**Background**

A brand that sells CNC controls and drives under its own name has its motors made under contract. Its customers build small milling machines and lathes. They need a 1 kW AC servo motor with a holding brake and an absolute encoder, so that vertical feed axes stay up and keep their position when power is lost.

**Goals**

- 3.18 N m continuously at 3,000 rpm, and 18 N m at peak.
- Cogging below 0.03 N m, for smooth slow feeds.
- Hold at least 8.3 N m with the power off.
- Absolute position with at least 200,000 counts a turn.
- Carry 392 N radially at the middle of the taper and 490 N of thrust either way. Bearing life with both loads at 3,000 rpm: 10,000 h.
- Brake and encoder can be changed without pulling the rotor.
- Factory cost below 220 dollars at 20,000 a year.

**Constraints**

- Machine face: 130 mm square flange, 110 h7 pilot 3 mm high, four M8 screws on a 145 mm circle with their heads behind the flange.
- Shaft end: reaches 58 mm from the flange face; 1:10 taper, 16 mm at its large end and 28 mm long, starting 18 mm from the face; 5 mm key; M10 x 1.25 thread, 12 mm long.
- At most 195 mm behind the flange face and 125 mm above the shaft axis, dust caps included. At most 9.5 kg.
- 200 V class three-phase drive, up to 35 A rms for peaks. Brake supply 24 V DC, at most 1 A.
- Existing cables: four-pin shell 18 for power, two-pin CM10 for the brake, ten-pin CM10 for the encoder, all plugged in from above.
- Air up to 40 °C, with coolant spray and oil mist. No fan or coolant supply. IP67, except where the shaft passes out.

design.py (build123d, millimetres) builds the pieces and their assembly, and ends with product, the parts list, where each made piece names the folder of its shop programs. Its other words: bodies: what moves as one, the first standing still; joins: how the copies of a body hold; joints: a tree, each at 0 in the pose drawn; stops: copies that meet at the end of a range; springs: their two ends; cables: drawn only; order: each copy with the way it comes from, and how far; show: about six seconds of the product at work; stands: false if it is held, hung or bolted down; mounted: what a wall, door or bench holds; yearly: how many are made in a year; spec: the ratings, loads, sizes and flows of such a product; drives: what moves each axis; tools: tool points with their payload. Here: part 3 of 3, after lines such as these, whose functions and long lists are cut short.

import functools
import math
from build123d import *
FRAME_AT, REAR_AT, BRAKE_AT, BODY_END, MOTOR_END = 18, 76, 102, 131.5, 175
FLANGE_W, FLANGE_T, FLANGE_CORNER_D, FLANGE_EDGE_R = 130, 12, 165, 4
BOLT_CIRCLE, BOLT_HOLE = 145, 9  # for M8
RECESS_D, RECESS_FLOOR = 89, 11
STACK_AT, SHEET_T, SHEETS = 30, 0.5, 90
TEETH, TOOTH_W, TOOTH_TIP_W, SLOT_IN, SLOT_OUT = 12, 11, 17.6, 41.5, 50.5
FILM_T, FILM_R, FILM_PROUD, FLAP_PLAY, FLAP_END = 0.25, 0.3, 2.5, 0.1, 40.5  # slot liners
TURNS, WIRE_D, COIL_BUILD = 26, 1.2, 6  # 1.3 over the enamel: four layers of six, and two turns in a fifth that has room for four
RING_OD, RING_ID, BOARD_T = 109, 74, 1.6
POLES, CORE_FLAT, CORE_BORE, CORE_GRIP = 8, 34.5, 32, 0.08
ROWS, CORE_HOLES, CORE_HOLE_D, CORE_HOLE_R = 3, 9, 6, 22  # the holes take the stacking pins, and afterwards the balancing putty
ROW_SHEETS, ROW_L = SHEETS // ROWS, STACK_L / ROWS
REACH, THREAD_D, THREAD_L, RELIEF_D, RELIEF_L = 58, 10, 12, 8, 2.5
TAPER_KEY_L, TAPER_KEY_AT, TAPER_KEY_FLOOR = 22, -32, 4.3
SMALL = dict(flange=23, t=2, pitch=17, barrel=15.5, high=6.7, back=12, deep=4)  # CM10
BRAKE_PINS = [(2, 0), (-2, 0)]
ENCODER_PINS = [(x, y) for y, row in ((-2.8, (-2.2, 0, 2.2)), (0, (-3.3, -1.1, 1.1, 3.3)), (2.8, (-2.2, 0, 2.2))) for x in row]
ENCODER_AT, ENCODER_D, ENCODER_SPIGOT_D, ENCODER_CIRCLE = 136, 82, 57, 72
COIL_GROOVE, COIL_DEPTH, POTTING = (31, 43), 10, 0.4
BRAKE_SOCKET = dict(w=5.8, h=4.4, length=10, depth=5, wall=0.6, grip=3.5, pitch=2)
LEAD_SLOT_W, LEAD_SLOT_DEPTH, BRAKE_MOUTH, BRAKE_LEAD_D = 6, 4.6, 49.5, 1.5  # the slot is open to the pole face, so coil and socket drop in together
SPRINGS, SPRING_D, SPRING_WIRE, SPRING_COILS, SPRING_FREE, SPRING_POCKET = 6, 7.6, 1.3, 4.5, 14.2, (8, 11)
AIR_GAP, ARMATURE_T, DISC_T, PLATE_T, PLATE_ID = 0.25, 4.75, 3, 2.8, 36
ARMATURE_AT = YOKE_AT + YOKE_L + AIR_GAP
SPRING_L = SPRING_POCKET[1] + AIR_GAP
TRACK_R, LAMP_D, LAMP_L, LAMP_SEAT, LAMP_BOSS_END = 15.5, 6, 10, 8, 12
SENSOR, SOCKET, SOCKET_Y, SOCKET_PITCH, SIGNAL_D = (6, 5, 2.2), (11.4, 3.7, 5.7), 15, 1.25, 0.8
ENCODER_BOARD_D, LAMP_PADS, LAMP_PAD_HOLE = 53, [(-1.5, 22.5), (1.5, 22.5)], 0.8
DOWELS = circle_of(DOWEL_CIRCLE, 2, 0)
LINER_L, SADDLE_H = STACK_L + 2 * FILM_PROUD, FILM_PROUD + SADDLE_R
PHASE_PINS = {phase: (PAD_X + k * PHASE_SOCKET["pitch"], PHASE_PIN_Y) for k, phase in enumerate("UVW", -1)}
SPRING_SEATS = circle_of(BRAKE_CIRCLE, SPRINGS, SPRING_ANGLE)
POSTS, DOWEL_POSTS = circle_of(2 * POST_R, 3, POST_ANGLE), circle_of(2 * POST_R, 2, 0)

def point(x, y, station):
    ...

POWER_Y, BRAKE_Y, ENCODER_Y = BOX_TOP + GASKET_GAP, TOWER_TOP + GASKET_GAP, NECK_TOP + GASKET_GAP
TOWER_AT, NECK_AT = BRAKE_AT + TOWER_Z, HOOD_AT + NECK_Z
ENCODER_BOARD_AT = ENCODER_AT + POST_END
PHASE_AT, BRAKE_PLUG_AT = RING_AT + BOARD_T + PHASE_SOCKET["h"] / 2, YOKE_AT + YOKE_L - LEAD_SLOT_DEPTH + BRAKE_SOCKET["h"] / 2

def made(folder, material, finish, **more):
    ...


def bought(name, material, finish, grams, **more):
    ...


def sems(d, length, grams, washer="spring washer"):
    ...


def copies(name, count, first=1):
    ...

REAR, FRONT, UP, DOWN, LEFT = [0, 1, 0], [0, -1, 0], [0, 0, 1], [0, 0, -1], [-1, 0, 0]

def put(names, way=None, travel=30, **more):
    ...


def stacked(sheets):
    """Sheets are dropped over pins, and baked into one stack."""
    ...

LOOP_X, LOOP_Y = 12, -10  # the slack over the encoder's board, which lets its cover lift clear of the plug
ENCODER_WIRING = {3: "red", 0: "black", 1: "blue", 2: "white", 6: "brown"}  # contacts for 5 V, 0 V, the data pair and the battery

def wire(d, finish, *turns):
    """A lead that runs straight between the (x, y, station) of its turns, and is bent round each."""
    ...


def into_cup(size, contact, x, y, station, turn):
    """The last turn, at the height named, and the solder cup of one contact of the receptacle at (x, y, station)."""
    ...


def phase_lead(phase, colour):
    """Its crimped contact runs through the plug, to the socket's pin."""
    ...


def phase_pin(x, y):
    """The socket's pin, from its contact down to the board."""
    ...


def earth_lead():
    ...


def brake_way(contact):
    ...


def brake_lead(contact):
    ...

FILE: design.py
def brake_coil_end(contact):
    """The winding's own wire in its sleeve, along the yoke's slot to the socket."""
    x = brake_way(contact)
    start = math.sqrt((COIL_GROOVE[1] - POTTING) ** 2 - x ** 2)
    return wire(0.8, "white plastic", (x, start, BRAKE_PLUG_AT), (x, BRAKE_MOUTH - BRAKE_SOCKET["length"], BRAKE_PLUG_AT))


def encoder_lead(contact, place, colour):
    x, top = -SOCKET_PITCH * place, ENCODER_BOARD_AT + BOARD_T + SOCKET[2]
    cup = into_cup(SMALL, contact, 0, ENCODER_Y, NECK_AT, ENCODER_BOARD_D / 2 + 4)
    loop = [(x, SOCKET_Y), (x, LOOP_Y + x), (LOOP_X - x, LOOP_Y + x), (LOOP_X - x, SOCKET_Y - 6), (-x, SOCKET_Y + 5)]
    return wire(SIGNAL_D, f"{colour} plastic", (x, SOCKET_Y, top), *((*turn, top + 3) for turn in loop), *cup)

def lamp_lead(x, y):
    station = ENCODER_AT + LAMP_BOSS_END + 1.5
    return wire(0.6, "white plastic", (x, TRACK_R + LAMP_D / 2 - 0.4, station), (x, y, station), (x, y, ENCODER_BOARD_AT))


STATOR_SHEETS, ROTOR_SHEETS = copies("Stator sheet", SHEETS), copies("Rotor sheet", SHEETS)
COILS, LINERS = copies("Stator coil", TEETH), copies("Slot liner", 2 * TEETH)
ROTOR_ROWS = [(copies("Rotor sheet", ROW_SHEETS, k * ROW_SHEETS + 1), copies("Rotor magnet", POLES, k * POLES + 1), f"Magnet wrap-{k + 1}") for k in range(ROWS)]
BLACK, RED = "black paint", "#c8321e plastic"

product = {
    "name": "AC servo motor, 1 kW, with holding brake and taper shaft",
    "yearly": 20000,
    "pieces": {
        "Front bracket": made("front_bracket", "aluminium A380", "aluminium"),
        "Seal cover": made("seal_cover", "aluminium A380", "#8a8c8e aluminium"),
        "Bearing keeper": made("bearing_keeper", "structural steel S355", "zinc steel"),
        "Frame": made("frame", "aluminium 6063-T6", BLACK),
        "Rear housing": made("rear_housing", "aluminium A380", BLACK),
        "Brake housing": made("brake_housing", "aluminium A380", BLACK),
        "Connector box": made("connector_box", "aluminium A380", BLACK),
        "Box gasket": made("box_gasket", "rubber NBR", "black rubber"),
        "Stator sheet": made("stator_sheet", "electrical steel M400-50A", "steel"),
        "Insulator": made("insulator", "PBT-GF30 V0", "#e6dfc8 plastic"),
        "Connection board": made("connection_board", "FR4", "green"),
        "Shaft": made("shaft", "steel C45", "steel"),
        "Rotor sheet": made("rotor_sheet", "electrical steel M400-50A", "steel"),
        "Brake yoke": made("brake_yoke", "mild steel S235", "zinc steel"),
        "Brake spring": made("brake_spring", "spring steel", "steel"),
        "Brake armature": made("brake_armature", "steel DC01", "phosphated steel"),
        "Brake hub": made("brake_hub", "steel C45", "blackened steel"),
        "Friction disc": made("friction_disc", "bakelite", "#5a4632 plastic"),
        "Brake plate": made("brake_plate", "steel DC01", "phosphated steel"),
        "Encoder coupling": made("encoder_coupling", "PEEK", "#c8b99c plastic"),
        "Encoder base": made("encoder_base", "aluminium A380", "aluminium"),
        "Encoder spindle": made("encoder_spindle", "stainless steel 303", "stainless steel"),
        "Encoder board": made("encoder_board", "FR4", "green"),
        "Encoder cover": made("encoder_cover", "PBT-GF30", "black plastic"),
        # Of the coils, the liners and the wrap only wire, film and cord are bought, on reels; the maker's winding line cuts, creases and winds them
        "Slot liner": bought(f"class F insulating film NMN, polyester with aramid faces, {FILM_T} x {LINER_L:g}", "PET", "#f1ede0 plastic", 0.45, flexible=True),
        "Stator coil": bought(f"enamelled copper magnet wire {WIRE_D} mm, class H, {TURNS} turns", "copper", "copper", 38),
        "Rotor magnet": bought("NdFeB segment magnet N42SH, 15 x 25 x 4.5, crown R26", "NdFeB", "nickel", 9.8),
        "Magnet wrap": bought("aramid cord, wound wet in epoxy", "aramid cord", "#c9a227 plastic", 1.3, flexible=True),
        "Brake coil": bought("self-bonding magnet wire 0.35 mm, 680 turns, 24 V 20 W", "copper", "copper", 136),
        "Front bearing outer ring": bought("ball bearing 6206-2RS", "bearing steel 100Cr6", "steel", 140),
        "Front bearing inner ring": bought("ball bearing 6206-2RS", "bearing steel 100Cr6", "steel", 60),
        "Rear bearing outer ring": {"bought": "BEARING 6204"},
        "Rear bearing inner ring": {"bought": "BEARING 6204"},
        "Encoder bearing outer ring": {"bought": "BEARING 688"},
        "Encoder bearing inner ring": {"bought": "BEARING 688"},
        "Wave washer": bought("wave spring washer 46 x 41 x 0.5, 3 mm free, 150 N at 1.5 mm", "spring steel", "blackened steel", 1.4, flexible=True),
        "Preload washer": bought("wave spring washer 15.6 x 13 x 0.15, 2 mm free, 8 N at 1.2 mm", "spring steel", "blackened steel", 0.07, flexible=True),
        "Lip seal": bought("radial shaft seal 30 x 45 x 6, FKM", "rubber FKM", "black rubber", 7),
        "Cover O-ring": bought("O-ring 86 x 1.5, NBR", "rubber NBR", "black rubber", 0.6),
        "Body O-ring": bought("O-ring 119 x 1.5, NBR", "rubber NBR", "black rubber", 0.8),
        "Encoder O-ring": bought("O-ring 56 x 1.5, NBR", "rubber NBR", "black rubber", 0.4),
        "Front circlip": bought("circlip DIN 471 30 x 1.5", "spring steel", "blackened steel", 3.3, flexible=True),
        "Hub circlip": bought("circlip DIN 471 17 x 1", "spring steel", "blackened steel", 0.8, flexible=True),
        "Spindle circlip": bought("snap ring SW 8 without lugs, section 1.3 x 1", "spring steel", "blackened steel", 0.25, flexible=True),
        "Taper key": bought("parallel key DIN 6885 A 5 x 5 x 22", "steel C45", "steel", 4),
        "Hub key": bought("parallel key DIN 6885 A 5 x 5 x 12", "steel C45", "steel", 2.1),
        "Stator dowel": {"bought": "ISO2338 3x30"},
        "Base dowel": {"bought": "ISO2338 3x8"},
        "Board dowel": {"bought": "ISO2338 2x6"},
        "Brake spacer": bought("ground spacer sleeve 8 g6 x 4.3 x 10, length within 0.02", "steel C45", "blackened steel", 2.8),
        "Cover sleeve": bought("knurled compression limiter for M4, 6 x 4.3 x 4", "mild steel S235", "zinc steel", 0.4),
        "Earth lug": bought("crimp ring terminal M4, 1.5 mm2", "copper", "tin", 0.8),
        "Earth washer": bought("serrated lock washer DIN 6798 A 4.3", "spring steel", "zinc steel", 0.15),
        "Power receptacle": bought("waterproof box receptacle CE05-2A18-10PD, 4 pins, 500 V 23 A", "aluminium", "#4b5052 paint", 32),
        "Brake receptacle": bought("box receptacle CM10-R2P, 2 pins, 24 V 5 A", "zinc", "nickel", 12),
        "Encoder receptacle": bought("box receptacle CM10-R10P, 10 pins, 5 V 3 A", "zinc", "nickel", 13),
        "Phase socket": bought("keyed board header, side entry, 3 pins at 5.08, 400 V 30 A", "PA6-GF30 V0", "white plastic", 1.8),
        "Phase plug": bought("keyed latching crimp plug, 3 ways at 5.08, 400 V 30 A", "PA6 V0", "white plastic", 1.6),
        "Brake socket": bought("keyed header with solder tags, 2 pins at 2, 100 V 2 A", "PA6-GF30 V0", "white plastic", 0.3),
        "Brake plug": bought("keyed latching crimp plug, 2 ways at 2, 100 V 2 A", "PA6 V0", "white plastic", 0.2),
        "Power gasket": bought("flange gasket for shell 18, NBR", "rubber NBR", "black rubber", 0.8),
        "Small gasket": bought("flange gasket for CM10, NBR", "rubber NBR", "black rubber", 0.4),
        "Power cap": bought("dust cap for shell 18", "LDPE", RED, 2.6),
        "Small cap": bought("dust cap for CM10", "LDPE", RED, 0.8),
        "Code disc": bought("chrome-on-glass code disc, 37 mm, 18 bit absolute, with centring ring", "glass", "clear", 2.6),
        "Encoder lamp": bought("infrared LED 850 nm 20 mA with collimating lens", "PC", "clear", 0.5),
        "Encoder sensor": bought("optical encoder sensor chip with mask, 18 bit, 3.3 V", "epoxy", "black plastic", 0.2),
        "Board socket": bought("PicoBlade header 53398-0571 with its keyed plug, 1.25 mm, 5 pins", "PA6", "white plastic", 0.4),
        "Label": bought("self-adhesive polyester rating label 30 x 24", "PET", "white plastic", 0.2),
        "Bracket screw": sems(5, 20, 5),
        "Rear screw": sems(5, 40, 8),
        "Tie screw": sems(5, 70, 12),
        "Cover screw": sems(4, 16, 2.5, "bonded sealing washer"),  # their holes lie inside the cover's O-ring
        "Encoder screw": sems(4, 16, 2.5),
        "Connector screw": sems(3, 10, 1, "toothed lock washer"),  # the teeth cut through the coats, and earth the receptacle's shell to the box
        "Earth screw": {"bought": "ISO7380 M4x6"},
        "Encoder receptacle screw": {"bought": "TAPPING 2.9x13"},
        "Shaft washer": bought("plain washer 10, JIS B 1256", "mild steel S235", "zinc steel", 3.7),
        "Shaft nut": {"bought": "ISO4032 M10x1.25"},
        "Keeper screw": {"bought": "ISO4762 M3x10"},
        "Plate screw": {"bought": "ISO7380 M4x20"},
        "Base screw": {"bought": "ISO10642 M3x10"},
        "Yoke screw": {"bought": "ISO4762 M4x16"},
        "Brake receptacle screw": {"bought": "ISO7380 M3x8", "finish": "stainless steel"},
        "Board screw": {"bought": "ISO4762 M2.5x6"},
    },
    "bodies": {
        "housing": ["Front bracket-1", "Frame-1"],
        "rotor": ["Shaft-1", "Taper key-1", *ROTOR_SHEETS, *copies("Rotor magnet", ROWS * POLES), *copies("Magnet wrap", ROWS),
                  "Front bearing inner ring-1", "Front circlip-1", "Rear bearing inner ring-1",
                  "Hub key-1", "Brake hub-1", "Hub circlip-1", "Friction disc-1", "Encoder coupling-1", "Encoder spindle-1", "Spindle circlip-1", "Code disc-1",
                  *copies("Encoder bearing inner ring", 2)],
        "armature": ["Brake armature-1"],
    },
    "joins": [
        *[[sheet, "Frame-1", "press"] for sheet in STATOR_SHEETS],  # shrunk in, and bonded as well
        *[[name, "Frame-1", "press"] for name in copies("Stator dowel", len(DOWELS))],
        *[[sheet, "Shaft-1", "press"] for sheet in ROTOR_SHEETS],  # on the knurl
        *[[a, b, "glue"] for stack in (STATOR_SHEETS, *(row[0] for row in ROTOR_ROWS)) for a, b in zip(stack, stack[1:])],  # bonding varnish
        *[[f"Insulator-{k + 1}", STATOR_SHEETS[0 if k < TEETH else -1], "glue"] for k in range(2 * TEETH)],  # impregnating resin
        *[[name, COILS[k % TEETH], "glue"] for k, name in enumerate(LINERS)],
        *[[COILS[k % TEETH], f"Insulator-{k + 1}", "tie"] for k in range(2 * TEETH)],
        *[[name, "Connection board-1", "solder"] for name in [*COILS, "Phase socket-1"]],
        *[[name, sheet, "glue"] for sheets, magnets, _ in ROTOR_ROWS for name in magnets for sheet in (sheets[0], sheets[-1])],
        *[[wrap, name, "glue"] for _, magnets, wrap in ROTOR_ROWS for name in magnets],
        ["Front bearing inner ring-1", "Shaft-1", "press"], ["Rear bearing inner ring-1", "Shaft-1", "press"],
        ["Taper key-1", "Shaft-1", "press"], ["Hub key-1", "Shaft-1", "press"],
        ["Lip seal-1", "Seal cover-1", "press"], ["Label-1", "Frame-1", "glue"],
        ["Brake coil-1", "Brake yoke-1", "glue"], ["Brake socket-1", "Brake yoke-1", "glue"],  # potted
        ["Phase plug-1", "Phase socket-1", "snap"], ["Brake plug-1", "Brake socket-1", "snap"],
        ["Base dowel-1", "Brake housing-1", "press"], *[[name, "Encoder base-1", "press"] for name in copies("Board dowel", len(DOWEL_POSTS))],
        *[[f"Encoder bearing inner ring-{k}", "Encoder spindle-1", "glue"] for k in (1, 2)],
        *[[f"Encoder bearing outer ring-{k}", "Encoder base-1", "glue"] for k in (1, 2)],  # the compound sets under the washer's preload
        *[[name, "Encoder cover-1", "press"] for name in copies("Cover sleeve", 4)],
        ["Code disc-1", "Encoder spindle-1", "glue"], ["Encoder lamp-1", "Encoder base-1", "glue"],
        ["Encoder sensor-1", "Encoder board-1", "solder"], ["Board socket-1", "Encoder board-1", "solder"],
        ["Power cap-1", "Power receptacle-1", "press"], ["Small cap-1", "Brake receptacle-1", "press"], ["Small cap-2", "Encoder receptacle-1", "press"],
        ["Shaft washer-1", "Frame-1", "rests"], ["Shaft nut-1", "Shaft washer-1", "rests"],
    ],
    "joints": [
        {"name": "shaft", "type": "hinge", "on": "housing", "moves": "rotor", "at": point(0, 0, RECESS_FLOOR), "axis": FRONT},
        {"name": "brake", "type": "slide", "on": "housing", "moves": "armature", "at": point(0, 0, ARMATURE_AT), "axis": FRONT, "range": [0, AIR_GAP]},
    ],
    "stops": [
        {"joint": "brake", "at": 0, "between": ["Brake armature-1", "Friction disc-1"]},
        {"joint": "brake", "at": AIR_GAP, "between": ["Brake armature-1", "Brake yoke-1"]},
    ],
    "springs": [
        {"copy": f"Brake spring-{k}", "from": ["housing", point(x, y, ARMATURE_AT - SPRING_L)], "to": ["armature", point(x, y, ARMATURE_AT)]}
        for k, (x, y) in enumerate(SPRING_SEATS, 1)],
    "drives": [{"joint": "shaft", "by": ["Stator coil-1", "Rotor magnet-1"], "rated": 3.18, "peak": 18, "speed": 18000, "brake": True}],
    "tools": [{"on": "Shaft-1", "at": point(0, 0, TAPER_KEY_AT), "payload_kg": 40}],
    # Rails, all from the cabinet:
    #   servo drive, 3 phases of 200 V class, 125 V and 4.9 A rated, 9.2 A at stall, 29 A peak: contacts A, B, C of the power receptacle, three 1.5 mm2 leads,
    #     phase plug and socket, connection board, star of twelve coils; earth from contact D to its own screw, and on through the lands to box and shell
    #   brake relay, 24 V 0.8 A, opened by the drive and by the stop button: brake receptacle, two 0.22 mm2 leads, brake plug and socket, brake coil
    #   the drive's encoder port, 5 V 0.1 A and a 3.6 V battery: encoder receptacle, five leads (5 V, 0 V, RS-485 pair, battery), encoder board, lamp and sensor
    # The breaker, the brake's fuse and varistor, and the battery's protection are in the cabinet.
    # Power, earth and brake leads are soldered to their receptacles on the bench; they are 45 longer than drawn, one loop, so that box and receptacle lie aside while they are plugged in
    "cables": [
        phase_lead("U", "red"), phase_lead("V", "white"), phase_lead("W", "black"), earth_lead(), *[phase_pin(x, y) for x, y in PHASE_PINS.values()],
        *[lead(contact) for lead in (brake_lead, brake_coil_end) for contact in BRAKE_PINS],
        *[encoder_lead(ENCODER_PINS[k], place, colour) for place, (k, colour) in enumerate(ENCODER_WIRING.items(), -2)],
        *[lamp_lead(x, y) for x, y in LAMP_PADS],
    ],
    "order": [
        # The stack is opened at its hinges, lined and wound lying straight, closed round a mandrel, laser-welded along its last joint, and impregnated;
        {"group": "stator", "steps": [
            *stacked(STATOR_SHEETS), put(LINERS[:TEETH], REAR, 55), put(LINERS[TEETH:], REAR, 55),
            put(copies("Insulator", TEETH), FRONT), put(copies("Insulator", TEETH, TEETH + 1), REAR),
            put(COILS, in_place="wound"), put("Connection board-1", REAR, 10), put("Phase socket-1", REAR, 10)]},
        *[{"group": f"row {k}", "steps": [*stacked(sheets), put(magnets, REAR, 20), put(wrap, in_place="wound")]} for k, (sheets, magnets, wrap) in enumerate(ROTOR_ROWS, 1)],
        # The press's pins pass through the holes of all rows, and clock them. The rotor is then magnetised, and balanced to G 2.5 by putty in both ends of these holes.
        {"group": "rotor", "steps": [
            put("Shaft-1"), *[put(f"@row {k + 1}", REAR, 110) for k in range(ROWS)],
            put(["Rear bearing outer ring-1", "Rear bearing inner ring-1"], REAR, 60), put(["Hub key-1", "Taper key-1"], DOWN, 10)]},
        {"group": "front end", "steps": [
            put("@rotor"), put("Front bracket-1", FRONT, 95), put(["Front bearing outer ring-1", "Front bearing inner ring-1"], FRONT, 90),
            put("Front circlip-1", FRONT, 75), put("Bearing keeper-1", FRONT, 75), put(copies("Keeper screw", 4), FRONT)]},
        {"group": "rear end", "steps": [
            put("Rear housing-1"), put("Earth washer-1", FRONT), put("Earth lug-1", FRONT), put("Earth screw-1", FRONT), put("Wave washer-1", FRONT), put("Body O-ring-3", REAR, 10)]},
        {"group": "box", "steps": [put("Connector box-1"), put("Power gasket-1", UP, 10), put("Power receptacle-1", UP, 15), put(copies("Connector screw", 4, 5), UP)]},
        # The brake is closed with its disc on a dummy hub, and tested for gap, torque and release; it goes on powered, so that the disc finds the hub.
        {"group": "brake", "steps": [
            put("Brake yoke-1"), put(["Brake coil-1", "Brake socket-1"], REAR, 15), put(copies("Brake spring", SPRINGS), REAR, 15), put(copies("Brake spacer", 3), REAR, 10),
            put("Brake armature-1", REAR), put("Friction disc-1", REAR), put("Brake plate-1", REAR), put(copies("Plate screw", 3), REAR)]},
        {"group": "cover", "steps": [put("Seal cover-1"), put("Lip seal-1", REAR, 15), put("Cover O-ring-1", REAR, 10)]},
        {"group": "board", "steps": [put("Encoder board-1"), put("Encoder sensor-1", FRONT, 5), put("Board socket-1", REAR, 5)]},
        # The disc is centred under a microscope on the running spindle before its adhesive is cured; what error is left is measured against a master and stored.
        {"group": "encoder", "steps": [
            put("Encoder base-1"), put("Encoder lamp-1", REAR, 20), put(copies("Board dowel", len(DOWEL_POSTS)), REAR, 10),
            put(["Encoder bearing outer ring-1", "Encoder bearing inner ring-1"], REAR, 20), put("Preload washer-1", REAR, 20),
            put(["Encoder bearing outer ring-2", "Encoder bearing inner ring-2"], REAR, 20),
            put("Encoder spindle-1", REAR), put("Spindle circlip-1", FRONT, 15), put("Code disc-1", REAR, 10),
            put("@board", REAR, 10), put(copies("Board screw", 3), REAR, 10), put("Encoder O-ring-1", FRONT, 10), put("Encoder O-ring-2", REAR)]},
        {"group": "hood", "steps": [
            put("Encoder cover-1"), put(copies("Cover sleeve", 4), REAR, 35),
            put("Small gasket-2", UP, 10), put("Encoder receptacle-1", UP, 15), put(copies("Encoder receptacle screw", 4), UP, 15)]},
        # The stator drops into the hot frame along two guide rods in the dowel holes; the dowels take their place when it has cooled.
        put("Frame-1"), put("@stator", REAR, 70), put(copies("Stator dowel", len(DOWELS)), FRONT, 35), put("Body O-ring-1", FRONT, 10), put("Body O-ring-2", REAR, 15),
        put("@front end", FRONT, 130), put(copies("Bracket screw", 4), FRONT),
        put("@rear end", REAR, 70), put(copies("Rear screw", 2), REAR, 45),
        put("Brake hub-1", REAR), put("Hub circlip-1", REAR, 15), put("@brake", REAR, 40), put(copies("Yoke screw", 3), REAR, 40),
        put("Brake housing-1", REAR, 40), put(copies("Tie screw", 4), REAR, 75), put("Base dowel-1", REAR, 10),
        put("Phase plug-1", UP, 25), put("Box gasket-1", UP, 10), put("@box", UP, 15), put(copies("Connector screw", 4), UP),
        put("Brake plug-1", UP, 35), put("Small gasket-1", UP, 10), put("Brake receptacle-1", UP, 15), put(copies("Brake receptacle screw", 4), UP, 15),
        put("@cover", FRONT, 75), put(copies("Cover screw", 4), FRONT),
        put("Encoder coupling-1", REAR, 10), put("@encoder", REAR, 15), put(copies("Base screw", 2), REAR),  # its angle to the poles is measured on test and stored in it
        put("@hood", REAR, 35), put(copies("Encoder screw", 4), REAR, 50),
        put(["Power cap-1", "Small cap-1", "Small cap-2"], UP, 20), put("Label-1", LEFT, 5), put("Shaft washer-1", UP), put("Shaft nut-1", UP),
    ],
    "show": [
        {"move": {"brake": AIR_GAP}, "seconds": 0.5},
        {"move": {"shaft": 1080}, "seconds": 2.5}, {"move": {"shaft": 900}, "seconds": 0.8}, {"move": {"shaft": 0}, "seconds": 2},
        {"move": {"brake": 0}, "seconds": 0.5},
    ],
    "stands": False, "mounted": ["Front bracket-1"],
    "spec": {
        "size": [FLANGE_W, REACH + MOTOR_END, None], "grams": 8500, "volts": 200, "watts": 1000, "ip": 67,  # the volts are the drive's class, and IP67 leaves out the shaft's passage
        "mates": [["Front bracket-1", f"PCD {BOLT_CIRCLE}"], ["Shaft-1", "M10x1.25"]],
        "loads": [
            {"on": "Shaft-1", "newtons": 392, "way": DOWN, "at": point(0, 0, TAPER_KEY_AT)},
            {"on": "Shaft-1", "newtons": 490, "way": REAR, "at": point(0, 0, -REACH)},
            {"joint": "shaft", "newton_metres": 18}],
    },
}
